**Kick-off: swivel-base machine vise**

Jobbing shops with large milling machines, shapers and drills need a hand-operated vise that can be set to any angle on the table. We plan 1,000 a year.

**Work and clamping**
- Grips work 280 mm wide, opens at least 300 mm, with jaws at least 70 mm high above the ways.
- A 300 N pull by hand gives at least 18 kN. The work stays gripped with the handle off.
- Operators lean on handles and slip tubes over them. No permanent set at 50 kN, with the work across the middle of the jaws.
- The moving jaw lifts no more than 0.1 mm as it clamps.
- Customers can renew worn gripping faces themselves.

**Swivel**
- Full circle, set by eye to within a degree.
- Once locked, holds against 1,000 N m from the cut.

**Fit**
- Tables have ISO 299 T-slots, 18 mm wide, at a pitch of 63, 80 or 125 mm. The vise must line up with the slots and bolt down with M16 in at least one direction on each.
- At most 225 mm high above the table without the handle, because spindle headroom is short.
- At most 850 mm long over everything, at any opening.
- At most 90 kg, for the 100 kg workshop hoists, which must also carry the sling and hook.

**Environment**
- Coolant, iron and steel chips, daily use, oil can and grease gun only.

**Cost**
- Works cost below 1,100 euro.

**Making**
- We have our own turning, milling, grinding, assembly and paint shops. Outside we can call on iron, steel and non-ferrous foundries, forges, welding and sheet-metal shops, heat treaters, platers, bar stockists and dealers in standard parts.

# The design

**1. What the loads come to**

I design for 55 kN at the jaws, a tenth over the brief. The force acts at mid-height of the gripping face, 38 mm above the ways. A screw under the work sits 25 mm below them, so clamping tips the moving jaw. The moment is about 55 × 38 + 62 × 25 = 3,640 N m. Over roughly 130 mm between the lift at the front and the pressure at the heel, that is 28 kN each. Friction at 0.12 on both costs 7 kN, so the screw carries about 62 kN.

**2. Pull the jaw, don't push it**

A screw pushing from a nut at the rear is the common alternative. For a 300 mm opening it needs about 80 mm of fixed jaw, 150 mm of moving jaw and 50 mm of nut bridge, or 580 mm. The open screw adds 300 mm, and 880 mm breaks the 850 mm limit. It also puts the clamping force through the whole bed.

I hold the screw endwise under the fixed jaw and let a nut pull the moving jaw. The force closes through a short loop, the screw is in tension, and the length never changes. The screw is 683 mm long and the opening is 308 mm, 8 more than asked because the stop is as cast.

**3. Getting 18 kN from one hand**

- The handle's grip is centred 235 mm from the axis: 300 N × 0.235 m = 70 N m.
- The thread is Tr36x6. With friction of 0.12 it needs 3.03 N m per kN, which gives 23 kN in the screw and about 20 kN at the work.
- A 12 mm lead would halve the 51 turns of the full stroke, but gives only about 15 kN.
- A plain thrust washer at 27 mm mean radius adds 3.2 N m per kN and halves the force. So the thrust goes to a 51208 ball bearing, 98 kN static against 62 kN.
- The lead angle is 3.3° against a friction angle of about 7°, so the thread holds by itself.

The screw is tempered 42CrMo4. Its weakest section in the pull is the 28.5 mm thread relief: 62,000 / 638 = 97 N/mm², or about 120 with the torque of 195 N m. A 12 mm collar spreads the load from the 48 mm head to the bearing ring. The thread is left-hand, so the jaw closes clockwise from the rear square and anticlockwise from the front one.

The nut is 90 mm long, in ductile iron. Bronze would run well too, but flank pressure is only about 16 N/mm² (18 fully open, where the screw's thread stops short of the nut's end), so cost decides for iron.

**4. Keeping the moving jaw down**

The jaw rides on two rails, 224 mm over their outer edges, with 0.16 mm of side play. A gib bolted under each side reaches 20 mm beneath the rail's 18 mm lip. The lips are ground to 18 ±0.02, each even to 0.01 along its length. The gib seats are ground last, to 0.04 ±0.01 more than their own body's measured lips. That leaves 0.025 to 0.055 mm of play without shims or adjusting screws. Seats of one size for every body would leave up to 0.085, and the gripping face would rise 0.085 × 160 / 150 = 0.09 from the play alone.

Each gib takes 14 kN. Levering over its outer edge raises that to about 25 kN on its two front M12 bolts, which are preloaded to 35 kN each.

The widest play lets the gripping face rise 0.055 × 160 / 150 = 0.06 mm. At 55 kN a gib, held at its bolts 22 mm from the load and with half its length at work, bends 14,000 × 22³ / (3 × 206,000 × 10,800) = 0.02, and the jaw itself about 0.01. That makes 0.09 mm, or 0.07 at the handle's 20 kN.

**5. Iron for the jaws and bed**

The fixed jaw is the critical casting. I estimate 190 N/mm² at its root, and 245 with work held only at the plates' top; both are still to be tested. Grey iron can break at that level. Ductile iron yields at about 320.

Milling the body from solid would start with a block of at least 587 × 344 × 139 mm, or 220 kg of steel. A weldment needs many seams around the bearing housing and ribs. At 1,000 a year a pattern with cores pays, and it puts iron only where it works. Base, body, sliding jaw, nut and handle are all sand cast in ductile iron.

Only the gripping faces are hardened: two loose plates of O1 tool steel, 320 × 68 × 16 mm, with four M10 screws each. The extra width lets a 280 mm blank sit 20 mm off centre.

Weight sets the jaws' height and the bed's length. Jaws 81 mm high, an opening of 350 mm and a base solid under its slot would bring the vise to 94 kg. At 72 mm the jaws and plates save about 3.7 kg, at 308 mm the bed and screw 1.6, and the relieved base 1.

**6. A full circle that locks**

Arc slots in the body would limit the swing. One central bolt at 40 kN holds only 40 × 0.12 × 147 = 700 N m. I put a circular T-slot of 147 mm radius in the base, with two M16 T-bolts through the body's flange. At 130 N m each gives about 40 kN, and 2 × 40 × 0.12 × 147 = 1,400 N m.

A pressed pivot centres the body. The bolts enter through a window in the slot's floor, which they meet only at 123° of swivel. Ramps under their heads lift them past it. A ring-shaped hollow, cast 7 mm deep into the base's underside, leaves the slot's floor 8 mm thick. That is enough, as the bolts squeeze the slot's lips against the flange and don't load the floor.

The base carries half a circle of one-degree ticks, and the flange has two opposite index lines, so one line always reads.

**7. Meeting the table**

Four open slots, 20 mm wide, stand 320 × 252 mm apart. They suit table slots along the screw at 63 or 125 mm pitch, and across it at 80. Crossed keyways take two 18 mm keys either way. The ears are 18 mm thick and the body's sole is 45 mm up, which leaves 27 mm for 24 mm high nuts.

**8. Chips, coolant and grease**

The bed is open between the rails, with a chute through its floor. A lip seal closes the bearing at the front; toward the bed only the greased bush keeps coolant out. A nipple in the screw's front end feeds the bearing and the front bush through a drilled way.

**Making**
- *Base, body, sliding jaw:* sand cast with 3 mm of stock and 2° draft, machined and painted. Rail tops, lips and gib seats are ground, and each jaw is marked with its body's number.
- *Drive nut:* cast, its spigot turned, then bored and threaded.
- *Handle:* cast, parted along its length, with a through socket for the broach.
- *Jaw plates:* milled from flat bar, drilled before hardening, then ground.
- *Gibs:* sawn from tempered flat bar, milled, drilled and ground. *Keys:* milled.
- *Screw, collars, pivot, T-bolts:* turned from bar. Forging dies for the T-bolts don't pay at 2,000 a year.
- *Bought:* thrust bearing, bronze bush, seal, grease nipple, screws, nuts and washers.

**Assembly**
1. Press the pivot into the base, feed the T-bolts in from below and screw on the keys.
2. Press the bush into the body. Screw the plates to both jaws.
3. Bolt the gibs to the sliding jaw and slide it on its own body from the rear.
4. Over the chute, put the nut in from below and fix it with two M12 screws.
5. Fit the grease nipple to the screw, then slide thrust collar and bearing over the thread to its head. Wind the screw in from the front, then press in the seal.
6. Screw on the rear collar, set 0.1 to 0.35 mm of end play and lock it.
7. Lower the body on the base, fit washers and nuts, then slip on the handle.

**Check against the brief**

| Target | Verdict |
|---|---|
| Work 280 wide, opening 300, jaw height 70 mm | met: 320, 308 and 72 |
| 18 kN from 300 N | met by calculation, about 20 kN with a greased thread; a dry one gives less |
| Grip held with the handle off | met by calculation; vibration to be tested |
| No set at 50 kN | to be tested; estimates for fixed jaw and screw at 55 kN stay under yield. A long tube loads the handle's 18 mm neck with up to 177,000 / 573 = 309 N/mm² at 50 kN, against about 320, so the neck has to be worked out with its fillets and thickened if it falls short |
| Jaw lift 0.1 mm | to be tested; at the widest play I estimate 0.07 at the handle's 20 kN and 0.09 at 55 kN, which leaves little for the spring of bolts and lips, still to be worked out |
| Renewable faces | met, four screws a plate |
| Full circle, within a degree | met, one-degree ticks |
| Hold 1,000 N m | met by calculation, 1,400 |
| T-slots at 63, 80, 125 mm | met, one direction each; the other needs strap clamps |
| Height 225 mm | met, 45 + 73 + 72 = 190 |
| Length 850 mm | met, about 690 with the handle on |
| Mass 90 kg | not shown yet, I estimate about 88 kg; the 2 kg left are under 3% of the iron, and castings vary in weight, so a finished vise has to be weighed before release |
| Coolant and chips, oil can and grease gun only | lubrication met, with a nipple and open ways; sealing to be tested, at the seal and at the bush; wear of nut and ways in daily use isn't shown and needs an endurance test |
| Cost 1,100 euro | not costed, so the works cost has to be added up before release; served by castings, iron nut, hardening only the plates |

**Trade-offs I accept**
- The handle turns right round only beyond the table's edge. With the body swivelled it may have to be moved on by half turns.
- At middle openings the jaw covers the swivel nuts, which then take only an open spanner.
- The screw has no cover, so it needs brushing and greasing.
- Work at one end of the jaws needs a spacer at the other for full force.
- Sliding jaws don't interchange freely: a spare one has to be ground to its body's lips.

design.py (build123d, millimetres) builds the pieces and their assembly, and ends with product, the parts list, where each made piece names the folder of its shop programs. Its other words: bodies: what moves as one, the first standing still; joins: how the copies of a body hold; joints: a tree, each at 0 in the pose drawn; after: joints that move first; holds_by: the pair that keeps a setting, or hand, or load; stops: copies that meet at the end of a range; couples: gears, screws, belts and cables; order: each copy with the way it comes from, and how far; show: about six seconds of the product at work; stands: false if it is held, hung or bolted down; mounted: what a wall, door or bench holds; comes_out: pulls right out; edge: stands at a table's edge; yearly: how many are made in a year; spec: the ratings, loads, sizes and flows of such a product; turn: leaves its place by turning; lead: screwed in along its way; aside: pushed off its place meanwhile; tolerances: datums, sizes and fits that matter, by piece.

FILE: design.py
"""Swivel-base machine vise, 320 mm jaws."""
from math import acos, degrees, radians, sqrt, tan

from build123d import *


# Castings
DRAFT, STOCK, EDGE_R, COVE_R = 2, 3, 3, 5
PLAY, PRESS, CHAMFER = 0.05, 0.045, 1  # running fits, press fits, machined edges
BREAK, CREST_BREAK = 0.4, 0.2  # off cut edges that a hand meets, and off the screw's crests
CAST_CHAMFER = STOCK + CHAMFER  # round a face that is machined, so that the cut leaves no square edge
UPRIGHT, HANGING = (Align.CENTER, Align.CENTER, Align.MIN), (Align.CENTER, Align.CENTER, Align.MAX)

# Base: origin under the pivot
BASE_L, BASE_END_W, BASE_W, BASE_FLAT, BASE_T = 364, 326, 372, 64, 18  # DIN 6331 M16 nuts on its ears clear the swivelling body
SLOT_W, SLOT_X, SLOT_Y = 20, 160, 126  # for M16 bolts in ISO 299 T-slots 18: along x at a pitch of 63 or 125, along y at 80
SEAT_R, SEAT_H, SEAT_FOOT, BEVEL = 178, 45, 20, 7
WELL_R, HUB_R, SPOKE_W, SPOKE_T = 122, 32, 50, 22
TRACK_R, THROAT, ROOM_W, ROOM_H, TRACK_DEPTH = 147, 18, 30, 12, 30  # circular ISO 299 T-slot 18
TRACK_Z = SEAT_H - TRACK_DEPTH
LIPS_Z = TRACK_Z + ROOM_H
RELIEF_RS, RELIEF_TOP = (135, 159), 7  # cast into the underside, below the slot's floor, to save weight
ENTRY_L, ENTRY_R, ENTRY_ANGLE = 42, 8, 180  # T-bolts enter through the slot's floor, beyond a quarter turn each way
CUTTER_HOLE_D = 22  # over the entry, for the T-slot cutter
CLAMP_HOLES = [(x, y) for x in (-100, 100) for y in (-17, 17)]  # hold it on the mill's plate
INDEX_ANGLE, TICK_DEPTH, TICK_LENGTHS = 105, 0.3, {10: 8, 5: 6, 1: 4}  # half a circle of degrees, for two opposite index lines
TICKS = {INDEX_ANGLE + a: max(length for every, length in TICK_LENGTHS.items() if a % every == 0) for a in range(-90, 91)}
KEY_L, KEY_W, KEY_H, KEYWAY, KEY_AT = 30, 18, 10, 5, 100  # tenons for an ISO 299 T-slot 18
KEY_SEAT, KEY_PLAY = 3.5, 0.03
PIVOT_D, PIVOT_L, PIVOT_HEAD_D, PIVOT_HEAD_H, PIVOT_SEAT = 25, 30, 32, 12, 13

# Body: origin on the rail tops, where the shut jaws meet
PIVOT_X, SOLE, FLOOR, AXIS_Z = 138, -73, -59, -25
BED_START, BED_END, RAILS_W, WALLS_W, LIP = -7, 498, 224, 176, 18
WINDOW_END, WINDOW_W, BAY_W, BAY_END = 448, 140, 152, 461
RIB_XS, RIB_W = (162, 338), 22
CHUTE_START, CHUTE_END, CHUTE_W = 315, 433, 126
SPINE_W, SPINE_H = 52, 4
FRONT, BLOCK_W, BLOCK_TOP, SLOPE_X, SLOPE_Z = -81, 264, 48, -58, 24
STEP_X, STEP_W, STEP_TOP, NOSE, LEDGE = 40, 304, 61, 9, 4  # both jaws
RIDGE_X, RIDGE_L, RIDGE_H, RIDGE_W = -25, 7, 5, 292  # rises behind the fixed plate
ROOT_R = 3  # where the fixed jaw meets the rails
FLANGE_R, FLANGE_NECK_W, FLANGE_TIP_X, FLANGE_TIP_W, FLANGE_TAPER = 172, 256, 478, 200, 12.5
POCKET_XS, POCKET_W, POCKET_YS, POCKET_TOP = (-67, -41), 74, (-81, 81), 12  # the wall behind them ties the fixed jaw to the rails
BOSS_R, BOSS_END, INNER_BOSS_R, INNER_BOSS_X = 30, 506, 22, 455
BOLT_X, BOLT_HOLE_D, FLANGE_KEY_AT = 80, 17.5, 155  # without the base, the bolts stand one T-slot behind the keys
BOLT_ANGLES = [side * degrees(acos(BOLT_X / TRACK_R)) % 360 for side in (1, -1)]
INDEX_R, INDEX_ENDS = 170, (-13, 30)  # flat on the flange's rim
INDEX_DEPTH = 0.5
BEARING_X, BEARING_BORE, BEARING_D, BEARING_H = -32, 40, 68, 19  # ISO 104 51208
BEARING_FLOAT, BEARING_SEAT, SHAFT_RING_H = 0.5, 13, 5.5  # the seat ends short of the turning ring
BUSH_D, BUSH_L, BUSH_PRESS = 44, 20, 0.065  # ISO 3547, with the bore that it has when pressed in
BUSH_X = BEARING_X + CHAMFER
SEAL_D, SEAL_L, SEAL_SUNK = 72, 8, 1.5  # DIN 3760, lip outward: it keeps coolant out and lets spent grease by

# Sliding jaw, plates and gibs: origin as the body's
JAW_END, JAW_W, JAW_TOP, SKIRT_TOP, OPENING = 160, 272, 50, 2, 308
GUIDE_W = RAILS_W + 0.16  # between the skirts: free on the rails at the limits of both widths
PAD_X, PAD_L, PAD_W, PAD_H = 135, 68, 33, 16
HOLLOW_XS, HOLLOW_W, HOLLOW_YS, HOLLOW_TOP = (46, 100), 56, (-64, 64), 36
PLATE_W, PLATE_H, PLATE_T = 320, 68, 16
GROOVE_Z, GROOVE_DEPTH = 25, 1
PLATE_SCREW_YS, PLATE_SEAT, SINK_R = (-111, -37, 37, 111), 5, 0.5
PLATE_Z = LEDGE + PLATE_H / 2
GIB_L, GIB_W, GIB_T, GIB_X = 150, 60, 12, 85
GIB_PLAY, LIP_BAND, SKIRT_BAND = 0.04, 0.02, 0.01  # bands, plus or minus: on the rails' thickness, and on the skirts' depth as ground to their own body's measured lips
GIB_Y, GIB_Z, LIP_Y = (STEP_W - GIB_W) / 2, -LIP - GIB_PLAY, (WALLS_W + RAILS_W) / 4
GIB_BOLT_Y, GIB_BOLT_XS = 124, (-57, -31, 31, 57)  # the front pair shares the jaw's lift
GIB_BOLTS = [(GIB_X + x, side * GIB_BOLT_Y) for side in (-1, 1) for x in GIB_BOLT_XS]

# Lead screw and nut: ISO 2904 Tr36x6, left hand
THREAD_D, PITCH, ROOT_D, NUT_BORE, NUT_ROOT_D, ROOT_W, FLANK = 36, 6, 29, 30, 37, 2.1, 15
CREST_CUT_D = THREAD_D - (THREAD_D - ROOT_D) * tan(radians(FLANK)) - 2 * CREST_BREAK  # tip of the 90 degree cut that breaks the crests
SCREW_START, THREAD_START, THREAD_END, SCREW_END = -121, 12, 436, 562
SHANK_D, TAIL_D, SQUARE, SQUARE_PLAY, SQUARE_L, CENTRE_D = 28, 26, 22, 0.2, 28, 8
CENTRE_DEPTH = CENTRE_D / 2 / tan(radians(30))
NUT_L, NUT_R, EARS_W, EARS_T, SPIGOT_D, SPIGOT_H, SPIGOT_SEAT = 90, 27, 108, 18, 50, 24, 25
NUT_SCREW_X, NUT_SCREW_YS = 28, (-40, 40)  # behind the spigot, where clamping pulls the nut off its seat
NUT_SPOT_D, NUT_MOUTH_D = 20, 38
NUT_X = WINDOW_END - OPENING - NUT_L / 2
COLLAR_D, COLLAR_L, END_PLAY, COLLAR_TURN = 46, 16, 0.2, -30
HEAD_D, HEAD_L = 48, 20  # the screw's own shoulder
THRUST_L, THRUST_D, THRUST_BORE = 12, 64, 40.1
THRUST_X, COLLAR_X = BEARING_X - BEARING_H - THRUST_L, BOSS_END + END_PLAY
FINE_PITCH, FINE_SPARE = 1.5, 3  # M28x1.5 in the collar
HEAD_X, FINE_START, TAIL_X = THRUST_X - HEAD_L, BOSS_END - FINE_SPARE, BOSS_END + COLLAR_L
SHANK, JOURNAL, POINT, RUNOUT_D = SHANK_D - PLAY, BEARING_BORE - PLAY, 3, ROOT_D - 0.5
JOURNAL_X, GREASE_X, GREASE_D, GREASE_DEPTH = BEARING_X - 4, BEARING_X - BEARING_H / 2, 3, 82
DOG_D, DOG_L, DOG_HOLE_D, DOG_FLOOR, DOG_STEP = 5.5, 4, 6.5, 10.5, 60  # ISO 4028 point in one of six holes, 0.25 of end play apart
DOG_SLOPE = tan(radians(31))  # the drill's cone, on which the point bears
DOG_HOLES = [Pos(X=COLLAR_X + COLLAR_L / 2) * Rot(X=COLLAR_TURN + a) * Pos(Z=DOG_FLOOR) for a in range(0, 360, DOG_STEP)]

# Handle and swivel bolts
HANDLE_L, HANDLE_DROOP, SOCKET_D, SOCKET_L, SOCKET_PILOT, SOCKET_R = 283, 15, 48, 34, 22.5, 2
HANDLE_X = SCREW_START + SQUARE_L - SOCKET_L / 2
ARM_DS, GRIP_DS, GRIP_START, GRIP_END_R = (22, 18), (30, 35), 187, 8
FLARE_END, FLARE_R, GUSSET_W = 38, 12, 16
TBOLT_D, TBOLT_PITCH, TBOLT_L, TBOLT_THREAD, TBOLT_POINT = 16, 2, 51, 28, 1.2
TBOLT_HEAD, TBOLT_HEAD_D, TBOLT_HEAD_H = 28, 39, 10  # two flats for an ISO 299 T-slot 18
RAMP_L, RAMP_H = 7, 4  # lifts a slack bolt's head out of the entry
BOLT_DROP = ROOM_H - TBOLT_HEAD_H

# Fasteners
M6_HOLE, M10_HOLE, M12_HOLE = (6, 1, 11), (10, 1.5, 19), (12, 1.75, 26)  # thread, pitch, depth
NIPPLE_HOLE, NIPPLE_L = (8, 1, 9), 6.5  # DIN 3405
M6_CLEAR, M6_SINK, M10_CLEAR, M10_SINK, M12_CLEAR = 6.6, 11, 11, 18, 13.5
SET_SCREW_D, SET_SCREW_L, WASHER_T = 8, 12, 3


def span(x0, x1, width, radius=0, y=0):
    """A rectangle from x0 to x1."""
    with BuildSketch(mode=Mode.PRIVATE) as sketch:
        with Locations(((x0 + x1) / 2, y)):
            Rectangle(x1 - x0, width)
        if radius:
            fillet(sketch.vertices(), radius)
    return sketch.sketch


def drafted(outline, z0, z1, edge=0, angle=DRAFT):
    """An outline drawn from z0 to z1 with draft, its far edges rounded."""
    parting = Plane.XY.offset(z0)
    with BuildPart(mode=Mode.PRIVATE) as block:
        extrude(parting * outline, z1 - z0, dir=(0, 0, 1))
        draft(block.faces().filter_by(Plane.XY, reverse=True), parting, angle if z1 > z0 else -angle)
        if edge:
            fillet(block.edges().group_by(Axis.Z)[-1 if z1 > z0 else 0], edge)
    return block.part


def flare(outline, z, way):
    """The cast chamfer round a cored opening in the machined face at z, which looks up (1) or down (-1)."""
    return drafted(outline, z - way * CHAMFER, z + way * STOCK, angle=-45)


def rod(d, x0, x1, z=0):
    """A cylinder along x."""
    return Solid.make_cylinder(d / 2, x1 - x0, Plane((x0, 0, z), z_dir=(1, 0, 0)))


def from_pivot(r, angle, aside=0):
    at = Vector(r, aside).rotate(Axis.Z, angle)
    return PIVOT_X + at.X, at.Y


def tap_drill(d, pitch):
    return round(d - pitch, 1)


def tapped(d, pitch, depth, drilled=0):
    """A blind tapped hole down from the origin, drilled at least three pitches deeper."""
    core, drilled = tap_drill(d, pitch) / 2, max(drilled, depth + 3 * pitch)
    with BuildPart(mode=Mode.PRIVATE) as hole:
        with BuildSketch(Plane.XZ):
            Polygon((0, 0), (0, -drilled - core * tan(radians(20))), (core, -drilled), (core, -depth), (d / 2, -depth), (d / 2, 0), align=None)
        revolve(axis=Axis.Z)
    return hole.part


def thread_turn(root_d, mouth_d, *wider):
    """One turn of the trapezoidal groove about x, with any wider cuts (diameter of the tip, flank angle)."""
    with BuildPart(mode=Mode.PRIVATE) as turn:
        with BuildLine() as path:
            Helix(PITCH, PITCH, root_d / 2, lefthand=True)
        with BuildSketch(Plane.XZ):
            for tip_d, flank in [(root_d, FLANK), *wider]:
                mouth_w = ROOT_W + abs(mouth_d - tip_d) * tan(radians(flank))
                Polygon((tip_d / 2, -ROOT_W / 2), (mouth_d / 2, -mouth_w / 2), (mouth_d / 2, mouth_w / 2), (tip_d / 2, ROOT_W / 2), align=None)
        sweep(path=path.line, is_frenet=True)
    return Plane.YZ.location * turn.part


m6_hole, m10_hole, m12_hole = tapped(*M6_HOLE), tapped(*M10_HOLE), tapped(*M12_HOLE)


def base_casting():
    with BuildSketch() as plate:
        half = [(BASE_L / 2, BASE_END_W / 2), (BASE_FLAT / 2, BASE_W / 2), (-BASE_FLAT / 2, BASE_W / 2), (-BASE_L / 2, BASE_END_W / 2)]
        Polygon(*half, *[(-x, -y) for x, y in half], align=None)
        with GridLocations(BASE_L, 2 * SLOT_Y, 2, 2):
            SlotCenterToCenter(BASE_L - 2 * SLOT_X, SLOT_W, mode=Mode.SUBTRACT)
        fillet([v for v in plate.vertices() if abs(v.X) > BASE_L / 2 - 1], COVE_R)
    with BuildSketch() as well:
        Circle(WELL_R)
        Circle(HUB_R, mode=Mode.SUBTRACT)
    with BuildSketch() as window:  # between two spokes
        with Locations((SPOKE_W / 2, SPOKE_W / 2)):
            Rectangle(WELL_R, WELL_R, align=Align.MIN)
        Circle(WELL_R - 8, mode=Mode.INTERSECT)
        fillet(window.vertices(), 14)
    with BuildSketch() as relief:
        Circle(RELIEF_RS[1])
        Circle(RELIEF_RS[0], mode=Mode.SUBTRACT)
    with BuildSketch() as seat:
        Circle(SEAT_R + STOCK)
    with BuildPart() as casting:
        # cove round the seat's foot, which runs out at the ends of the plate
        with BuildSketch(Plane.XZ):
            Rectangle(SEAT_R + STOCK + 1.5, SEAT_FOOT, align=Align.MIN)
            with Locations((SEAT_R + STOCK + 1.5, SEAT_FOOT)):
                Circle(SEAT_FOOT - BASE_T, mode=Mode.SUBTRACT)
        revolve(axis=Axis.Z)
        Box(BASE_L - 2 * STOCK, BASE_W, 2 * SEAT_H, mode=Mode.INTERSECT)
        # plate, seat ring, well and windows
        add(drafted(plate.sketch, -STOCK, BASE_T, edge=2))
        add(drafted(seat.sketch, BASE_T - STOCK, SEAT_H + STOCK))
        add(drafted(well.sketch, SEAT_H + STOCK, SPOKE_T, edge=COVE_R), mode=Mode.SUBTRACT)
        with PolarLocations(0, 4):
            add(drafted(window.sketch, SPOKE_T, -STOCK), mode=Mode.SUBTRACT)
        add(drafted(relief.sketch, -STOCK, RELIEF_TOP, edge=EDGE_R), mode=Mode.SUBTRACT)
        chamfer(casting.edges().group_by(Axis.Z)[0], CAST_CHAMFER)
    return casting.part


# The seat's rim, and the section that is turned off (r, z)
SEAT_RIM = [(SEAT_R - BEVEL, SEAT_H), (SEAT_R, SEAT_H - BEVEL), (SEAT_R, SEAT_FOOT),
            (SEAT_R + STOCK - CHAMFER, SEAT_FOOT), (SEAT_R + STOCK, SEAT_FOOT - CHAMFER), (SEAT_R + STOCK + 0.5, SEAT_FOOT - CHAMFER)]
SEAT_CUT = [(0, SEAT_H), *SEAT_RIM, (BASE_W / 2, SEAT_H + 2 * STOCK), (0, SEAT_H + 2 * STOCK)]


def make_base():
    casting = base_casting()
    with BuildPart() as base:
        add(casting)
        split(bisect_by=Plane.XY)
        # turned seat and circular T-slot
        with BuildSketch(Plane.XZ):
            Polygon(*SEAT_CUT, align=None)
            with Locations((TRACK_R, TRACK_Z)):
                Rectangle(THROAT, TRACK_DEPTH, align=(Align.CENTER, Align.MIN))
                Rectangle(ROOM_W, ROOM_H, align=(Align.CENTER, Align.MIN))
        revolve(axis=Axis.Z, mode=Mode.SUBTRACT)
        Hole(PIVOT_D / 2)
        with Locations(CLAMP_HOLES):
            Hole(M6_CLEAR / 2)
        # T-bolt entry: no wider than the slot, whose walls keep the heads from turning here too
        with PolarLocations(TRACK_R, 1, ENTRY_ANGLE):
            Hole(CUTTER_HOLE_D / 2)
        with BuildSketch(), PolarLocations(TRACK_R, 1, ENTRY_ANGLE):
            RectangleRounded(ROOM_W, ENTRY_L, ENTRY_R)
        extrude(amount=TRACK_Z + 0.5, mode=Mode.SUBTRACT)
        # keyways, for a table whose slots run either way
        with BuildSketch(), PolarLocations(0, 2, angular_range=180):
            SlotCenterToCenter(2 * KEY_AT + KEY_L, KEY_W)
        extrude(amount=KEYWAY, mode=Mode.SUBTRACT)
        with Locations(Pos(Z=KEYWAY) * Rot(X=180)), PolarLocations(KEY_AT, 4):
            add(m6_hole, mode=Mode.SUBTRACT)
        # vee ticks down the bevel
        for length in TICK_LENGTHS.values():
            with Locations([Rot(Z=a) * Pos(SEAT_R - BEVEL, 0, SEAT_H) * Rot(Y=45) for a in TICKS if TICKS[a] == length]):
                Box(2 * length, TICK_DEPTH * sqrt(2), TICK_DEPTH * sqrt(2), rotation=(45, 0, 0), mode=Mode.SUBTRACT)
    return base.part


def coves(x0, x1, width, z):
    """The blends at the foot of two walls that stand width apart."""
    with BuildPart(mode=Mode.PRIVATE) as blend:
        with BuildSketch(Plane.YZ.offset(x0)):
            with Locations((0, z)):
                Rectangle(width + 2 * COVE_R, 2 * COVE_R)
            with Locations((0, z + COVE_R)), GridLocations(width + 2 * COVE_R, 0, 2, 1):
                Circle(COVE_R, mode=Mode.SUBTRACT)
        extrude(amount=x1 - x0)
    return blend.part


def fixed_jaw_pockets():
    outlines = [span(*POCKET_XS, POCKET_W, 10, y) for y in POCKET_YS]
    return [drafted(outline, SOLE + CHAMFER, POCKET_TOP, edge=COVE_R) + flare(outline, SOLE, -1) for outline in outlines]


def bed_room():
    """The cored room between the walls: ribbed bays, window, chip chute, floor spine and inner boss."""
    chute = span(CHUTE_START, CHUTE_END, CHUTE_W, COVE_R)
    with BuildPart() as room:
        ends = [BED_START, *[x + side * RIB_W / 2 for x in RIB_XS for side in (-1, 1)], BAY_END]
        for x0, x1 in zip(ends[::2], ends[1::2]):
            extrude(Plane.XY.offset(FLOOR) * span(x0, x1, BAY_W), -LIP - STOCK - FLOOR)
        fillet(room.edges(), COVE_R)
        extrude(Plane.XY.offset(FLOOR) * span(BED_START, WINDOW_END, WINDOW_W, 2), STOCK - FLOOR)
        extrude(Plane.XY.offset(FLOOR) * chute, SOLE - STOCK - FLOOR)
        add([flare(span(0, WINDOW_END, WINDOW_W, 2), 0, 1), flare(chute, SOLE, -1)])
        with BuildSketch(Plane.YZ.offset(BED_START)), Locations((0, FLOOR)):
            Trapezoid(SPINE_W, SPINE_H, 30, align=(Align.CENTER, Align.MIN))
        extrude(amount=CHUTE_START - BED_START, mode=Mode.SUBTRACT)
        add(rod(2 * INNER_BOSS_R, INNER_BOSS_X, BED_END, AXIS_Z), mode=Mode.SUBTRACT)
    return room.part


def body_casting():
    room, bottom, lip = bed_room(), SOLE - STOCK, -LIP - STOCK
    outline = span(FRONT, BED_START, BLOCK_W, 8)
    with BuildPart() as block:  # stepped fixed jaw, parted at the screw's axis
        add(drafted(outline, AXIS_Z, BLOCK_TOP))
        with BuildSketch(Plane.XZ):
            Polygon((FRONT, SLOPE_Z), (SLOPE_X, BLOCK_TOP), (FRONT, BLOCK_TOP), align=None)
        extrude(amount=BLOCK_W, both=True, mode=Mode.SUBTRACT)
        fillet([e for face in block.faces().sort_by(Axis.Z)[-2:] for e in face.edges()], EDGE_R)
        add(drafted(span(-STEP_X, BED_START, STEP_W), AXIS_Z, STEP_TOP, edge=2))
        fillet(block.edges(Select.NEW).filter_by_position(Axis.X, FRONT, -2 * PLATE_T), COVE_R)
        add(drafted(outline, AXIS_Z, bottom))
        chamfer(block.edges().group_by(Axis.Z)[0], CAST_CHAMFER)
        with BuildSketch(Plane.XZ), Locations((0, STEP_TOP)):
            Polygon((RIDGE_X, 0), (STOCK - PLATE_T + 0.5, 0), (STOCK - PLATE_T, RIDGE_H), (RIDGE_X + RIDGE_L, RIDGE_H), align=None)
        extrude(amount=RIDGE_W / 2, both=True)
    with BuildSketch() as flange:
        tangent = Vector(PIVOT_X, 0) + Vector(0, FLANGE_R).rotate(Axis.Z, -FLANGE_TAPER)
        half = [(BED_END - 2, WALLS_W / 2 - 2), (FLANGE_TIP_X, FLANGE_TIP_W / 2), (tangent.X, tangent.Y), (PIVOT_X, FLANGE_NECK_W / 2), (-STEP_X, FLANGE_NECK_W / 2)]
        Polygon(*half, *[(x, -y) for x, y in half[::-1]], align=None)
        with Locations((PIVOT_X, 0)):
            Circle(FLANGE_R)
    with BuildPart() as foot:
        extrude(Plane.XY.offset(bottom) * flange.sketch, FLOOR - bottom)
        fillet(foot.edges().group_by(Axis.Z)[-1], EDGE_R)
        chamfer(foot.edges().group_by(Axis.Z)[0], CAST_CHAMFER)
        add(coves(-STEP_X, FLANGE_TIP_X, WALLS_W, FLOOR))
    with BuildPart() as casting:
        # bed, rails and rear boss
        add([drafted(span(-STEP_X, BED_END, RAILS_W + 2 * STOCK), AXIS_Z, z) for z in (STOCK, bottom)])
        with BuildSketch(Plane.YZ), Locations((0, lip - RAILS_W / 2)), GridLocations(WALLS_W + RAILS_W, 0, 2, 1):
            RectangleRounded(RAILS_W, RAILS_W, EDGE_R)
        extrude(amount=BOSS_END, both=True, mode=Mode.SUBTRACT)
        rail_ends = [e for e in casting.edges() if e.center().X > WINDOW_END and e.center().Z > -LIP]
        chamfer([*casting.edges().group_by(Axis.Z)[0], *rail_ends], CAST_CHAMFER)
        with Locations(Plane((BED_END - STOCK, 0, AXIS_Z), z_dir=(1, 0, 0))):
            Cone(BOSS_R + 1, BOSS_R - 1, BOSS_END - BED_END + 2 * STOCK, align=(Align.CENTER, Align.CENTER, Align.MIN))
        chamfer(casting.edges().sort_by(Axis.X)[-1], CAST_CHAMFER)
        split(bisect_by=Plane.XY.offset(STOCK), keep=Keep.BOTTOM)
        add([foot.part, block.part])
        add([room, *fixed_jaw_pockets()], mode=Mode.SUBTRACT)
    return casting.part


# Machined sections: beside a rail (y, z), over the rails and the fixed plate's seat, and off the rear boss's top edge (x, z)
RAIL_CUT = [(WALLS_W / 2 + 1, AXIS_Z), (BLOCK_W / 2, AXIS_Z), (BLOCK_W / 2, 5), (RAILS_W / 2 - 6, 5),
            (RAILS_W / 2, -1), (RAILS_W / 2, BREAK - LIP), (RAILS_W / 2 - BREAK, -LIP), (WALLS_W / 2 + 1, -LIP)]
TOP_CUT = [(-NOSE, 0), (SCREW_END, 0), (SCREW_END, PLATE_H), (-PLATE_T, PLATE_H), (-PLATE_T, LEDGE), (-NOSE, LEDGE)]
BOSS_CUT = [(BOSS_END - CAST_CHAMFER, STOCK), (BOSS_END + STOCK, -CAST_CHAMFER), (BOSS_END + STOCK, STOCK)]
# A flat with its index line (out from the pivot, aside)
INDEX_CUT = [(0, INDEX_ENDS[1]), (0, INDEX_DEPTH), (-INDEX_DEPTH, 0), (0, -INDEX_DEPTH), (0, INDEX_ENDS[0]), (10, INDEX_ENDS[0] - 10), (10, INDEX_ENDS[1] + 10)]
INDEX_FLATS = [[from_pivot(INDEX_R + out, INDEX_ANGLE + turn, aside) for out, aside in INDEX_CUT] for turn in (0, 180)]
# Seats of seal, bearing and bush (diameter, from, to, diameter of the lead-in)
SEATS = [(SEAL_D, FRONT, BEARING_X - BEARING_SEAT, SEAL_D + 2 * SEAL_SUNK),
         (BEARING_D + BEARING_FLOAT, BEARING_X - BEARING_SEAT, BEARING_X, SEAL_D),
         (BUSH_D, BEARING_X, BUSH_X + BUSH_L, BUSH_D + 2 * CHAMFER)]
SWIVEL_BOLTS = [from_pivot(TRACK_R, a) for a in BOLT_ANGLES]


def make_body():
    casting = body_casting()
    with BuildPart() as body:
        add(casting)
        split(bisect_by=Plane.XY.offset(SOLE))
        split(bisect_by=Plane.YZ.offset(BOSS_END), keep=Keep.BOTTOM)
        # ways and plate seat
        with BuildSketch(Plane.XZ) as top:
            Polygon(*TOP_CUT, align=None)
            Polygon(*BOSS_CUT, align=None)
            fillet(top.vertices().sort_by_distance((-NOSE, 0))[0], ROOT_R)
        extrude(amount=STEP_W, both=True, mode=Mode.SUBTRACT)
        with BuildSketch(Plane.YZ):
            Polygon(*RAIL_CUT, align=None)
            mirror(about=Plane.YZ)
        extrude(amount=BOSS_END, dir=(1, 0, 0), mode=Mode.SUBTRACT)
        with Locations([Pos(-PLATE_T, y, PLATE_Z) * Rot(Y=90) for y in PLATE_SCREW_YS]):
            add(m10_hole, mode=Mode.SUBTRACT)
        # seal, bearing, bush and rear journal seats, in line
        for d, x0, x1, mouth in SEATS:
            with BuildSketch(Plane.XY.offset(AXIS_Z)):
                Polygon((x0, 0), (x1, 0), (x1, d / 2), (x0 + (mouth - d) / 2, d / 2), (x0, mouth / 2), align=None)
            revolve(axis=Axis((0, 0, AXIS_Z), (1, 0, 0)), mode=Mode.SUBTRACT)
        add([rod(d, FRONT, x, AXIS_Z) for d, x in ((BEARING_BORE + 1, 0), (SHANK_D, BOSS_END))], mode=Mode.SUBTRACT)
        # sole: blind pivot bore, keyway for use without the base, swivel bolts, index flats
        with Locations((PIVOT_X, 0, SOLE)):
            Cylinder(PIVOT_HEAD_D / 2, 2 * PIVOT_SEAT, mode=Mode.SUBTRACT)
            Box(KEY_W, BASE_W, 2 * KEYWAY, mode=Mode.SUBTRACT)
            with GridLocations(0, 2 * FLANGE_KEY_AT, 1, 2):
                Hole(M6_HOLE[0] / 2)
        with Locations(SWIVEL_BOLTS):
            Hole(BOLT_HOLE_D / 2)
        with BuildSketch(Plane.XY.offset(SOLE)):
            for flat in INDEX_FLATS:
                Polygon(*flat, align=None)
        extrude(amount=FLOOR - SOLE, mode=Mode.SUBTRACT)
    return body.part


def jaw_room():
    """The cored channel for the rails, and a hollow each side of the rib that ties the nut's seat to the jaw's face."""
    with BuildPart() as room:
        add(drafted(span(-STEP_X, JAW_END + STEP_X, RAILS_W - 2 * STOCK), -LIP - STOCK, -STOCK, edge=EDGE_R))
        add([drafted(span(*HOLLOW_XS, HOLLOW_W, 12, y), -STOCK, HOLLOW_TOP, edge=COVE_R) for y in HOLLOW_YS])
    return room.part


def jaw_casting():
    room, bottom = jaw_room(), -LIP - STOCK
    with BuildSketch() as pad, Locations((PAD_X, 0)):
        SlotOverall(PAD_L, PAD_W, rotation=90)
    with BuildPart() as casting:
        add(drafted(span(PLATE_T, JAW_END - 0.5, JAW_W, 7), bottom, JAW_TOP, edge=EDGE_R))
        add(drafted(pad.sketch, JAW_TOP, JAW_TOP + PAD_H, edge=1.5, angle=5))
        fillet(casting.faces().filter_by(Plane.XY).sort_by(Axis.Z)[1].inner_wires()[0].edges(), 2)
        # full-width step behind the plate, then the skirts
        add(drafted(span(NOSE - STOCK, STEP_X, STEP_W), bottom, STEP_TOP, edge=2))
        fillet([e for e in casting.edges(Select.NEW) if e.center().Z > 0], COVE_R)
        add(drafted(span(PLATE_T, JAW_END, STEP_W, EDGE_R), bottom, SKIRT_TOP, edge=2))
        add(coves(PLATE_T, JAW_END - 8, JAW_W - 2, SKIRT_TOP))
        add(room, mode=Mode.SUBTRACT)
    return casting.part


def make_sliding_jaw():
    casting = jaw_casting()
    with BuildPart() as jaw:
        add(casting)
        split(bisect_by=Plane.XY.offset(GIB_Z))
        split(bisect_by=Plane.YZ.offset(NOSE))
        extrude(span(0, BED_END, GUIDE_W), GIB_Z, mode=Mode.SUBTRACT)
        extrude(Plane.XY.offset(LEDGE) * span(0, PLATE_T, PLATE_W), PLATE_H, mode=Mode.SUBTRACT)
        with Locations((NUT_X, 0)):
            Cylinder(SPIGOT_D / 2, 2 * SPIGOT_SEAT, mode=Mode.SUBTRACT)
        with Locations([Pos(PLATE_T, y, PLATE_Z) * Rot(Y=-90) for y in PLATE_SCREW_YS]):
            add(m10_hole, mode=Mode.SUBTRACT)
        with Locations([Pos(x, y, GIB_Z) * Rot(X=180) for x, y in GIB_BOLTS] + [Pos(NUT_X + NUT_SCREW_X, y) * Rot(X=180) for y in NUT_SCREW_YS]):
            add(m12_hole, mode=Mode.SUBTRACT)
    return jaw.part


def make_jaw_plate():
    with BuildPart() as plate:
        Box(PLATE_W, PLATE_H, PLATE_T, align=UPRIGHT)
        chamfer(plate.edges().filter_by(Axis.Z), BREAK)
        chamfer(plate.edges().filter_by(Plane.XY), BREAK)
        with Locations([(y, 0, PLATE_T) for y in PLATE_SCREW_YS]):
            CounterBoreHole(M10_CLEAR / 2, M10_SINK / 2, PLATE_T - PLATE_SEAT)
        fillet(plate.edges().filter_by(GeomType.CIRCLE).group_by(Axis.Z)[1].group_by(SortBy.LENGTH)[-1], SINK_R)
        with BuildSketch(Plane.YZ), Locations((-GROOVE_Z, PLATE_T), (GROOVE_Z, PLATE_T)):
            RegularPolygon(GROOVE_DEPTH, 4)
        extrude(amount=PLATE_W, both=True, mode=Mode.SUBTRACT)
    return plate.part


def make_gib():
    with BuildPart() as gib:
        Box(GIB_L, GIB_W, GIB_T, align=HANGING)
        chamfer(gib.edges().filter_by(Axis.X).group_by(Axis.Z)[-1], CHAMFER)
        with Locations([(x, GIB_BOLT_Y - GIB_Y) for x in GIB_BOLT_XS]):
            Hole(M12_CLEAR / 2)
    return gib.part


# Outside of the lead screw (x, diameter): shank and head; bearing seat and journal; thread, rear journal with its M28x1.5, and tail
SCREW_FRONT = [(SCREW_START, SQUARE - CHAMFER), (SCREW_START + POINT, SHANK), (HEAD_X, SHANK), (HEAD_X, HEAD_D - 2 * (CHAMFER + BREAK)),
               (HEAD_X + BREAK, HEAD_D - 2 * CHAMFER), (HEAD_X + POINT, HEAD_D), (THRUST_X - BREAK, HEAD_D)]
SCREW_SEATS = [(THRUST_X, HEAD_D - 2 * BREAK), (THRUST_X, BEARING_BORE), (JOURNAL_X, BEARING_BORE), (BEARING_X, JOURNAL),
               (-POINT, JOURNAL), (0, JOURNAL - 2 * CHAMFER)]
SCREW_REAR = [(THREAD_START, THREAD_D), (THREAD_END - 4, THREAD_D), (THREAD_END, SHANK), (TAIL_X - CHAMFER, SHANK),
              (TAIL_X, TAIL_D), (SCREW_END - 2, TAIL_D), (SCREW_END, SQUARE - CHAMFER)]


def make_lead_screw():
    groove = thread_turn(ROOT_D, THREAD_D + 1, (CREST_CUT_D, 45))
    with BuildPart() as screw:
        with BuildSketch():
            runout = [(0, RUNOUT_D), (THREAD_START, RUNOUT_D)]
            centre_hole = [(SCREW_END, CENTRE_D), (SCREW_END - CENTRE_DEPTH, 0)]
            Polygon(*[(x, d / 2) for x, d in [(SCREW_START, 0), *SCREW_FRONT, *SCREW_SEATS, *runout, *SCREW_REAR, *centre_hole][::-1]], align=None)
        revolve(axis=Axis.X)
        with BuildSketch(Plane.YZ.offset(SCREW_START), Plane.YZ.offset(SCREW_END - SQUARE_L)):
            Circle(SHANK_D)
            Rectangle(SQUARE - SQUARE_PLAY, SQUARE - SQUARE_PLAY, mode=Mode.SUBTRACT)
        extrude(amount=SQUARE_L, mode=Mode.SUBTRACT)
        # grease way from the nipple to the bearing's balls and on to the bush
        add(Pos(X=SCREW_START) * Rot(Y=-90) * tapped(*NIPPLE_HOLE, GREASE_DEPTH), mode=Mode.SUBTRACT)
        with Locations((GREASE_X, 0)):
            Cylinder(GREASE_D / 2, BEARING_BORE, align=UPRIGHT, mode=Mode.SUBTRACT)
        with Locations(DOG_HOLES):
            Cylinder(DOG_HOLE_D / 2, DOG_L, align=UPRIGHT, mode=Mode.SUBTRACT)
            Cone(0, DOG_HOLE_D / 2, DOG_HOLE_D / 2 * DOG_SLOPE, align=HANGING, mode=Mode.SUBTRACT)
        add([Pos(X=x) * groove for x in range(THREAD_START - PITCH, THREAD_END + PITCH, PITCH)], mode=Mode.SUBTRACT)
    return screw.part


def nut_casting():
    """Origin on the top face, under the spigot."""
    length, parting = NUT_L / 2 + STOCK, -EARS_T - 2
    with BuildPart() as casting:
        add(drafted(span(-length, length, 2 * NUT_R), parting, AXIS_Z - NUT_R))
        fillet(casting.edges().filter_by(Axis.X).group_by(Axis.Z)[0], NUT_R - 2)
        add(drafted(span(-length, length, EARS_W, 12), parting, 2))
        fillet(casting.edges().filter_by(Axis.X).filter_by_position(Axis.Z, parting - 1, parting + 1).filter_by_position(Axis.Y, -NUT_R - 1, NUT_R + 1), 2)
        with BuildSketch(Plane.XY.offset(2)):
            Circle(SPIGOT_D / 2 + STOCK)
        extrude(amount=SPIGOT_H, taper=DRAFT)
        fillet(casting.faces().filter_by(Plane.XY).sort_by(Axis.Z)[-2].inner_wires()[0].edges(), 2)
    return casting.part


def make_drive_nut():
    casting, groove = nut_casting(), Pos((PITCH / 2 - NUT_X + NUT_L / 2) % PITCH, 0, AXIS_Z) * Rot(X=HANDLE_DROOP) * thread_turn(NUT_ROOT_D, NUT_BORE - 1)
    with BuildPart() as nut:
        add(casting)
        with BuildPart(mode=Mode.INTERSECT) as machined:
            Cylinder((SPIGOT_D - PLAY) / 2, SPIGOT_H, align=UPRIGHT)
            chamfer(machined.edges().sort_by(Axis.Z)[-1], CHAMFER)
            Box(NUT_L, RAILS_W, -SOLE, align=HANGING)
        with Locations([(NUT_SCREW_X, y, -EARS_T) for y in NUT_SCREW_YS]):
            Hole(M12_CLEAR / 2)
            Cylinder(NUT_SPOT_D / 2, STOCK, align=HANGING, mode=Mode.SUBTRACT)
        with Locations([Pos(side * NUT_L / 2, 0, AXIS_Z) * Rot(Y=side * 90) for side in (-1, 1)]):
            CounterSinkHole(NUT_BORE / 2, NUT_MOUTH_D / 2, counter_sink_angle=90)
        add([Pos(X=x) * groove for x in range(-NUT_L // 2 - 2 * PITCH, NUT_L // 2 + PITCH, PITCH)], mode=Mode.SUBTRACT)
    return nut.part


def make_collar():
    """Threaded: it sets the screw's end play and takes the thrust of opening."""
    with BuildPart() as collar:
        Cylinder(COLLAR_D / 2, COLLAR_L, align=UPRIGHT)
        Hole(SHANK_D / 2)
        chamfer(collar.edges().group_by(Axis.Z)[-1], CHAMFER)
        add(rod(SET_SCREW_D, 0, COLLAR_D, COLLAR_L / 2), mode=Mode.SUBTRACT)
    return collar.part


def make_thrust_collar():
    """Lies against the screw's head and backs most of the face of the thrust bearing."""
    with BuildPart() as collar:
        Cylinder(THRUST_D / 2, THRUST_L, align=UPRIGHT)
        Hole(THRUST_BORE / 2)
        chamfer(collar.edges().group_by(Axis.Z)[0], CHAMFER)
    return collar.part


def handle_casting():
    (root, neck), (grip, tip) = [[d / 2 for d in ds] for ds in (ARM_DS, GRIP_DS)]
    with BuildSketch() as hub:
        Circle(SOCKET_D / 2)
    with BuildPart() as casting:
        with BuildSketch() as arm:
            Polygon((0, 0), (HANDLE_L, 0), (HANDLE_L, tip), (GRIP_START, grip), (GRIP_START - 3, neck), (FLARE_END, root), (FLARE_END / 2, FLARE_R), (0, FLARE_R), align=None)
            fillet(arm.vertices().sort_by(Axis.Y)[-1], GRIP_END_R)
            fillet(arm.vertices().filter_by_position(Axis.X, FLARE_END, GRIP_START), 4)
        revolve(axis=Axis.X)
        # gusset on the side toward the vise
        with BuildSketch(Plane.YZ.offset(SOCKET_D / 2 - 3)), Locations((0, (SOCKET_L - GUSSET_W) / 2 - 0.5)):
            Circle(GUSSET_W / 2)
        with BuildSketch(Plane.YZ.offset(FLARE_END + GUSSET_W / 2)):
            Circle(GUSSET_W / 2)
        loft()
        add([drafted(Rot(Z=180) * hub.sketch, 0, side * SOCKET_L / 2, edge=1.5) for side in (-1, 1)])
        fillet(casting.edges(Select.NEW).filter_by_position(Axis.X, SOCKET_D / 3, SOCKET_D / 2), 2)
    return casting.part


def make_handle():
    casting = handle_casting()
    with BuildPart() as handle:
        add(casting)
        Hole(SOCKET_PILOT / 2)
        extrude(span(-SQUARE / 2, SQUARE / 2, SQUARE, SOCKET_R), SOCKET_L, both=True, mode=Mode.SUBTRACT)
    return handle.part


def make_pivot():
    with BuildPart() as pivot:
        Cylinder((PIVOT_D + PRESS) / 2, PIVOT_L, align=HANGING)
        Cylinder((PIVOT_HEAD_D - PLAY) / 2, PIVOT_HEAD_H, align=UPRIGHT)
        ends = pivot.edges().sort_by(Axis.Z)
        chamfer([ends[0], ends[-1]], CHAMFER)
    return pivot.part


def make_t_bolt():
    with BuildPart() as bolt:
        Cylinder(TBOLT_HEAD_D / 2, TBOLT_HEAD_H - RAMP_H, align=HANGING)
        with Locations((0, 0, -TBOLT_HEAD_H)):
            Cone(TBOLT_HEAD_D / 2 - RAMP_L, TBOLT_HEAD_D / 2, RAMP_H, align=UPRIGHT)
        Box(TBOLT_HEAD, ENTRY_L, TBOLT_HEAD_H, align=HANGING, mode=Mode.INTERSECT)
        Cylinder(TBOLT_D / 2, TBOLT_L, align=UPRIGHT)
        chamfer(bolt.edges().sort_by(Axis.Z)[-1], TBOLT_POINT)
    return bolt.part


def make_table_key():
    with BuildPart() as key:
        Box(KEY_L, KEY_W - KEY_PLAY, KEY_H, align=UPRIGHT)
        with Locations((0, 0, KEY_H)):
            CounterBoreHole(M6_CLEAR / 2, M6_SINK / 2, KEY_H - KEY_SEAT)
    return key.part


def make_ring(bore, outside, height):
    """Bought washers, bush, seal and bearing halves."""
    with BuildPart() as ring:
        Cylinder(outside / 2, height, align=UPRIGHT)
        Hole(bore / 2)
    return ring.part


def make_socket_screw(d, length, key, head=0):
    """ISO 4762, or without a head the dog-point set screw."""
    with BuildPart() as screw:
        Cylinder(d / 2, length if head else length - DOG_L, align=HANGING)
        chamfer(screw.edges().sort_by(Axis.Z)[0], 0.6)
        if head:
            Cylinder(head / 2, d, align=UPRIGHT)
            chamfer(screw.edges().sort_by(Axis.Z)[-1], d / 10)
        else:
            Cylinder(DOG_D / 2, length, align=HANGING)
        with BuildSketch(Plane.XY.offset(d if head else 0)):
            RegularPolygon(key / 2, 6, major_radius=False)
        extrude(amount=-d / 2, mode=Mode.SUBTRACT)
    return screw.part


def make_hexagon(d, flats, height, length=0):
    """ISO 4017 bolt or grease nipple, or ISO 4032 nut without a length."""
    with BuildPart() as hexagon:
        Cylinder(0.6 * flats, height, align=UPRIGHT)
        chamfer(hexagon.edges().filter_by(GeomType.CIRCLE), 0.11 * flats)
        with BuildSketch():
            RegularPolygon(flats / 2, 6, major_radius=False)
        extrude(amount=height, mode=Mode.INTERSECT)
        if length:
            Cylinder(d / 2, length, align=HANGING)
        else:
            Hole(d / 2)
    return hexagon.part


TABLE_Z = KEY_H - KEYWAY  # the keys reach down into the table's slot
RAIL_Z = TABLE_Z + SEAT_H - SOLE

if __name__ == "__main__":
    on_base, on_bed = Pos(PIVOT_X, 0, TABLE_Z), Pos(Z=RAIL_Z)
    on_screw = on_bed * Pos(Z=AXIS_Z) * Rot(X=HANDLE_DROOP)

    def along(x, turn=0):
        """On the screw at x: z along it, x upward."""
        return on_screw * Rot(X=turn) * Plane((x, 0, 0), x_dir=(0, 0, 1), z_dir=(1, 0, 0)).location

    plates = [on_bed * Plane((side * PLATE_T, 0, PLATE_Z), x_dir=(0, 1, 0), z_dir=(-side, 0, 0)).location for side in (-1, 1)]
    gib_bolts = [on_bed * Pos(x, y, GIB_Z - GIB_T) * Rot(X=180) for x, y in GIB_BOLTS]
    track = [on_base * Rot(Z=a) * Pos(X=TRACK_R) for a in BOLT_ANGLES]
    keys = [on_base * Pos(side * KEY_AT, 0, KEYWAY) * Rot(X=180) for side in (-1, 1)]
    plate, gib, t_bolt, key = make_jaw_plate(), make_gib(), make_t_bolt(), make_table_key()
    plate_screw, nut_screw, key_screw = make_socket_screw(10, 20, 8, 16), make_socket_screw(12, 40, 10, 18), make_socket_screw(6, 12, 5, 10)
    set_screw, gib_bolt, nut = make_socket_screw(SET_SCREW_D, SET_SCREW_L, 4), make_hexagon(12, 18, 7.5, 35), make_hexagon(16, 24, 14.8)
    washer = make_ring(17, 30, WASHER_T)
    assembly = Compound(children=[
        on_base * make_base(),  # Base-1
        on_base * Pos(Z=SEAT_H) * make_pivot(),  # Pivot-1
        *[at * key for at in keys],  # Table key
        *[at * Pos(Z=KEY_SEAT) * key_screw for at in keys],  # Key screw
        *[at * Pos(Z=LIPS_Z) * t_bolt for at in track],  # T-bolt
        *[at * Pos(Z=SEAT_H - SOLE + FLOOR) * washer for at in track],  # Washer
        *[at * Pos(Z=SEAT_H - SOLE + FLOOR + WASHER_T) * Rot(Z=15) * nut for at in track],  # Swivel nut
        on_bed * make_body(),  # Body-1
        on_bed * make_sliding_jaw(),  # Sliding jaw-1
        *[at * plate for at in plates],  # Jaw plate
        *[at * Pos(y, 0, PLATE_SEAT) * plate_screw for at in plates for y in PLATE_SCREW_YS],  # Plate screw
        *[on_bed * Pos(GIB_X, 0, GIB_Z) * Rot(Z=a) * Pos(Y=GIB_Y) * gib for a in (180, 0)],  # Gib
        *[at * gib_bolt for at in gib_bolts],  # Gib bolt
        on_bed * Pos(X=NUT_X) * make_drive_nut(),  # Drive nut-1
        *[on_bed * Pos(NUT_X + NUT_SCREW_X, y, -EARS_T) * Rot(X=180) * nut_screw for y in NUT_SCREW_YS],  # Nut screw
        on_screw * make_lead_screw(),  # Lead screw-1
        along(SCREW_START) * Rot(X=180) * make_hexagon(NIPPLE_HOLE[0], 9, 3, NIPPLE_L),  # Grease nipple-1
        along(BUSH_X) * make_ring(BEARING_BORE, BUSH_D + BUSH_PRESS, BUSH_L),  # Bush-1
        along(BEARING_X - BEARING_H + SHAFT_RING_H) * make_ring(BEARING_BORE + 2, BEARING_D, BEARING_H - SHAFT_RING_H),  # Bearing housing ring-1
        along(BEARING_X - BEARING_H) * make_ring(BEARING_BORE, BEARING_D, SHAFT_RING_H),  # Bearing shaft ring-1
        along(THRUST_X) * make_thrust_collar(),  # Thrust collar-1
        along(FRONT + SEAL_SUNK) * make_ring(HEAD_D, SEAL_D, SEAL_L),  # Seal-1
        along(COLLAR_X, COLLAR_TURN) * make_collar(),  # Collar-1
        on_screw * DOG_HOLES[0] * Pos(Z=SET_SCREW_L - (DOG_HOLE_D - DOG_D) / 2 * DOG_SLOPE) * set_screw,  # Set screw-1
        along(HANDLE_X, 90) * make_handle(),  # Handle-1
    ])


def copies(name, first, last):
    return [f"{name}-{n}" for n in range(first, last + 1)]


def put(names, way, travel):
    return {"put": names, "from": way, "travel": travel}


UP, DOWN, AHEAD, BEHIND = [0, 0, 1], [0, 0, -1], [-1, 0, 0], [1, 0, 0]
SCREW_AT, PIVOT_AT = [0, 0, RAIL_Z + AXIS_Z], [PIVOT_X, 0, RAIL_Z + SOLE]
BED = ["Body-1", "Jaw plate-1", *copies("Plate screw", 1, 4), "Bush-1"]
JAW = ["Sliding jaw-1", "Jaw plate-2", *copies("Plate screw", 5, 8), "Drive nut-1", *copies("Nut screw", 1, 2),
       *copies("Gib", 1, 2), *copies("Gib bolt", 1, 8)]
OVER_CHUTE = {name: [NUT_X - (CHUTE_START + CHUTE_END) / 2, 0, 0] for name in BED}
LOCKS, SLACK = (1, 2), 360 * BOLT_DROP / TBOLT_PITCH
PAINT, BLACK, BEARING = "#98968e paint", "blackened steel", "thrust ball bearing 51208, 40 x 68 x 19, 98 kN static"

product = {
    "name": "Swivel-base machine vise, 320 mm",
    "yearly": 1000,
    "pieces": {
        # the machined faces of painted castings stay bare
        "Base": {"folder": "base", "material": "ductile iron", "finish": PAINT},
        "Body": {"folder": "body", "material": "ductile iron", "finish": PAINT},
        "Sliding jaw": {"folder": "sliding_jaw", "material": "ductile iron", "finish": PAINT},
        "Jaw plate": {"folder": "jaw_plate", "material": "tool steel O1", "finish": "steel"},
        "Gib": {"folder": "gib", "material": "alloy steel 42CrMo4", "finish": "steel"},
        "Lead screw": {"folder": "lead_screw", "material": "alloy steel 42CrMo4", "finish": BLACK,
                       "threads": [{"male": True, "d": SHANK_D, "pitch": FINE_PITCH, "from": [TAIL_X, 0, 0], "to": [FINE_START, 0, 0]}]},
        "Drive nut": {"folder": "drive_nut", "material": "ductile iron", "finish": "cast iron"},
        "Thrust collar": {"folder": "thrust_collar", "material": "steel C45", "finish": BLACK},
        "Collar": {"folder": "collar", "material": "steel C45", "finish": BLACK,
                   "threads": [{"male": False, "d": SHANK_D, "pitch": FINE_PITCH, "from": [0, 0, 0], "to": [0, 0, COLLAR_L]}]},
        "Handle": {"folder": "handle", "material": "ductile iron", "finish": "#55524f paint"},
        "Pivot": {"folder": "pivot", "material": "steel C45", "finish": "steel"},
        "T-bolt": {"folder": "t_bolt", "material": "alloy steel 42CrMo4", "finish": BLACK},
        "Table key": {"folder": "table_key", "material": "steel C45", "finish": BLACK},
        "Bearing housing ring": {"bought": BEARING, "material": "bearing steel 100Cr6", "finish": "steel", "grams": 130},
        "Bearing shaft ring": {"bought": BEARING, "material": "bearing steel 100Cr6", "finish": "steel", "grams": 130},
        "Bush": {"bought": "wrapped bronze bush ISO 3547 40 x 44 x 20", "material": "phosphor bronze", "finish": "bronze", "grams": 45},
        "Seal": {"bought": "radial shaft seal DIN 3760 A 48 x 72 x 8", "material": "rubber NBR", "finish": "black rubber", "grams": 30},
        "Grease nipple": {"bought": "flush grease nipple DIN 3405 A M8x1", "material": "free-cutting steel 11SMnPb30", "finish": "zinc steel", "grams": 3,
                          "threads": [{"male": True, "d": NIPPLE_HOLE[0], "pitch": NIPPLE_HOLE[1], "from": [0, 0, 0], "to": [0, 0, -NIPPLE_L]}]},
        # screws are class 8.8 or better; the M12 are tightened to 85 N m
        "Plate screw": {"bought": "ISO4762 M10x20", "finish": BLACK},
        "Nut screw": {"bought": "ISO4762 M12x40", "finish": BLACK},
        "Key screw": {"bought": "ISO4762 M6x12", "finish": BLACK},
        "Set screw": {"bought": "dog-point set screw ISO 4028 M8x12", "material": "alloy steel 42CrMo4", "finish": BLACK, "grams": 2,
                      "threads": [{"male": True, "d": SET_SCREW_D, "pitch": 1.25, "from": [0, 0, 0], "to": [0, 0, DOG_L - SET_SCREW_L]}]},
        "Gib bolt": {"bought": "ISO4017 M12x35", "finish": BLACK},
        "Washer": {"bought": "ISO7089 M16", "finish": BLACK},
        "Swivel nut": {"bought": "ISO4032 M16", "finish": BLACK},
    },
    "bodies": {
        "base": ["Base-1"],
        "body": [*BED, "Bearing housing ring-1", "Seal-1", *copies("Washer", 1, 2)],
        "jaw": JAW,
        "screw": ["Lead screw-1", "Grease nipple-1", "Bearing shaft ring-1", "Thrust collar-1", "Collar-1", "Set screw-1"],
        "handle": ["Handle-1"],
        **{f"nut {n}": [f"Swivel nut-{n}"] for n in LOCKS},
        **{f"bolt {n}": [f"T-bolt-{n}"] for n in LOCKS},
    },
    "joins": [["Pivot-1", "Base-1", "press"], ["Bush-1", "Body-1", "press"], ["Seal-1", "Body-1", "press"]],
    "joints": [
        {"name": "swivel", "type": "hinge", "on": "base", "moves": "body", "at": PIVOT_AT, "axis": UP,
         "after": {f"lock {n}": 30 for n in LOCKS}, "holds_by": ["Body-1", "Base-1"]},
        *[joint for n, (x, y) in zip(LOCKS, SWIVEL_BOLTS) for joint in (
            {"name": f"bolt {n}", "type": "slide", "on": "body", "moves": f"bolt {n}", "at": [x, y, RAIL_Z + FLOOR], "axis": DOWN,
             "range": [0, BOLT_DROP], "after": {f"lock {n}": SLACK}, "holds_by": [f"Swivel nut-{n}", f"Washer-{n}"]},
            # slack until the head lies on the slot's floor; for service the nuts come right off
            {"name": f"lock {n}", "type": "screw", "on": f"bolt {n}", "moves": f"nut {n}", "at": [x, y, RAIL_Z + FLOOR], "axis": UP,
             "pitch": TBOLT_PITCH, "range": [0, SLACK], "holds_by": [f"Swivel nut-{n}", f"Washer-{n}"]})],
        {"name": "screw", "type": "hinge", "on": "body", "moves": "screw", "at": SCREW_AT, "axis": BEHIND, "range": [0, 360 * OPENING / PITCH],
         "holds_by": ["Lead screw-1", "Drive nut-1"]},
        {"name": "jaw", "type": "slide", "on": "body", "moves": "jaw", "at": [GIB_X, 0, RAIL_Z], "axis": BEHIND, "range": [0, OPENING]},
        # the handle also fits the rear square
        {"name": "handle", "type": "slide", "on": "screw", "moves": "handle", "at": [HANDLE_X, 0, RAIL_Z + AXIS_Z], "axis": AHEAD,
         "range": [0, SQUARE_L], "comes_out": True},
    ],
    "couples": [{"follows": "jaw", "drive": "screw", "ratio": PITCH / 360, "left": True, "between": ["Drive nut-1", "Lead screw-1"]}],
    "stops": [*[{"joint": f"bolt {n}", "at": at, "between": [f"T-bolt-{n}", "Base-1"]} for n in LOCKS for at in (0, BOLT_DROP)],
              {"joint": "jaw", "at": 0, "between": ["Jaw plate-2", "Jaw plate-1"]},
              {"joint": "jaw", "at": OPENING, "between": ["Drive nut-1", "Body-1"]},
              {"joint": "handle", "at": 0, "between": ["Handle-1", "Lead screw-1"]}],
    "order": [
        {"put": ["Base-1"]},
        put(["Pivot-1"], UP, 40),
        *[{**put([f"T-bolt-{n}"], DOWN, 90), "turn": {"at": PIVOT_AT, "axis": UP, "angle": ENTRY_ANGLE - BOLT_ANGLES[n - 1]}} for n in LOCKS],
        put(copies("Table key", 1, 2), DOWN, 20),
        put(copies("Key screw", 1, 2), DOWN, 30),
        {"group": "vise", "steps": [
            {"put": ["Body-1"]},
            put(["Bush-1"], AHEAD, 80),
            put(["Jaw plate-1"], BEHIND, 30),
            put(copies("Plate screw", 1, 4), BEHIND, 40),
            {"group": "slide", "steps": [
                {"put": ["Sliding jaw-1"]},
                put(["Jaw plate-2"], AHEAD, 30),
                put(copies("Plate screw", 5, 8), AHEAD, 40),
                put(copies("Gib", 1, 2), DOWN, 20),
                put(copies("Gib bolt", 1, 8), DOWN, 40)]},
            # the jaw slides on from the rear with its gibs tight, and takes its nut from below through the chip chute
            put(["@slide"], BEHIND, BOSS_END + 10),
            {**put(["Drive nut-1"], DOWN, 110), "aside": OVER_CHUTE},
            {**put(copies("Nut screw", 1, 2), DOWN, 110), "aside": OVER_CHUTE},
            {"group": "spindle", "steps": [
                {"put": ["Lead screw-1"]},
                put(["Grease nipple-1"], AHEAD, 20),
                put(["Thrust collar-1"], BEHIND, 680),
                put(["Bearing housing ring-1", "Bearing shaft ring-1"], BEHIND, 680)]},
            {**put(["@spindle"], AHEAD, 700), "lead": -PITCH, "at": SCREW_AT},
            put(["Seal-1"], AHEAD, 60),
            put(["Collar-1"], BEHIND, 70),
            put(["Set screw-1"], Vector(UP).rotate(Axis.X, HANDLE_DROOP + COLLAR_TURN), 20)]},
        put(["@vise"], UP, 60),
        put(copies("Washer", 1, 2), UP, 21),
        put(copies("Swivel nut", 1, 2), UP, 20),
        put(["Handle-1"], AHEAD, 40),
    ],
    "show": [{"move": {"screw": 10800}, "seconds": 2.5},
             {"move": {"screw": 3600}, "seconds": 1.8},
             {"move": {f"lock {n}": 60 for n in LOCKS}, "seconds": 0.4},
             {"move": {"swivel": 30}, "seconds": 1},
             {"move": {f"lock {n}": 0 for n in LOCKS}, "seconds": 0.4}],
    "stands": False,
    "mounted": ["Base-1"],
    "edge": [-1, 0, -FRONT],  # set square, the handle turns beyond the table's edge; swivelled, it is moved on by half turns
    "tolerances": {
        name: {"datums": [[GIB_X, LIP_Y, 0], [seat, 0, PLATE_Z], bore], "features": [{"at": [GIB_X, side * y, z], "place": band} for side in (-1, 1)]}
        for name, seat, bore, y, z, band in (("Body", -PLATE_T, [PIVOT_X, PIVOT_HEAD_D / 2, SOLE + PIVOT_HEAD_H], LIP_Y, -LIP, LIP_BAND),
                                             ("Sliding jaw", PLATE_T, [NUT_X, SPIGOT_D / 2, SPIGOT_H / 2], GIB_BOLT_Y, GIB_Z, SKIRT_BAND))},
    "spec": {
        "grams": 90000,
        "work": [{"drive": "screw", "by": "arm", "out": "jaw", "travel": OPENING, "newtons": 18000}],  # at least, from a pull of 300 N
        "loads": [{"on": "Jaw plate-1", "newtons": 55000, "way": AHEAD, "at": [0, 0, RAIL_Z + PLATE_Z]},
                  {"on": "Jaw plate-2", "newtons": 55000, "way": BEHIND, "at": [0, 0, RAIL_Z + PLATE_Z]},
                  {"joint": "screw", "newton_metres": 195}],
        "mates": [["Table key-1", "table tenon 18"], ["Base-1", "bolt slots 18"], ["Lead screw-1", "square drive 22"]],
    },
}
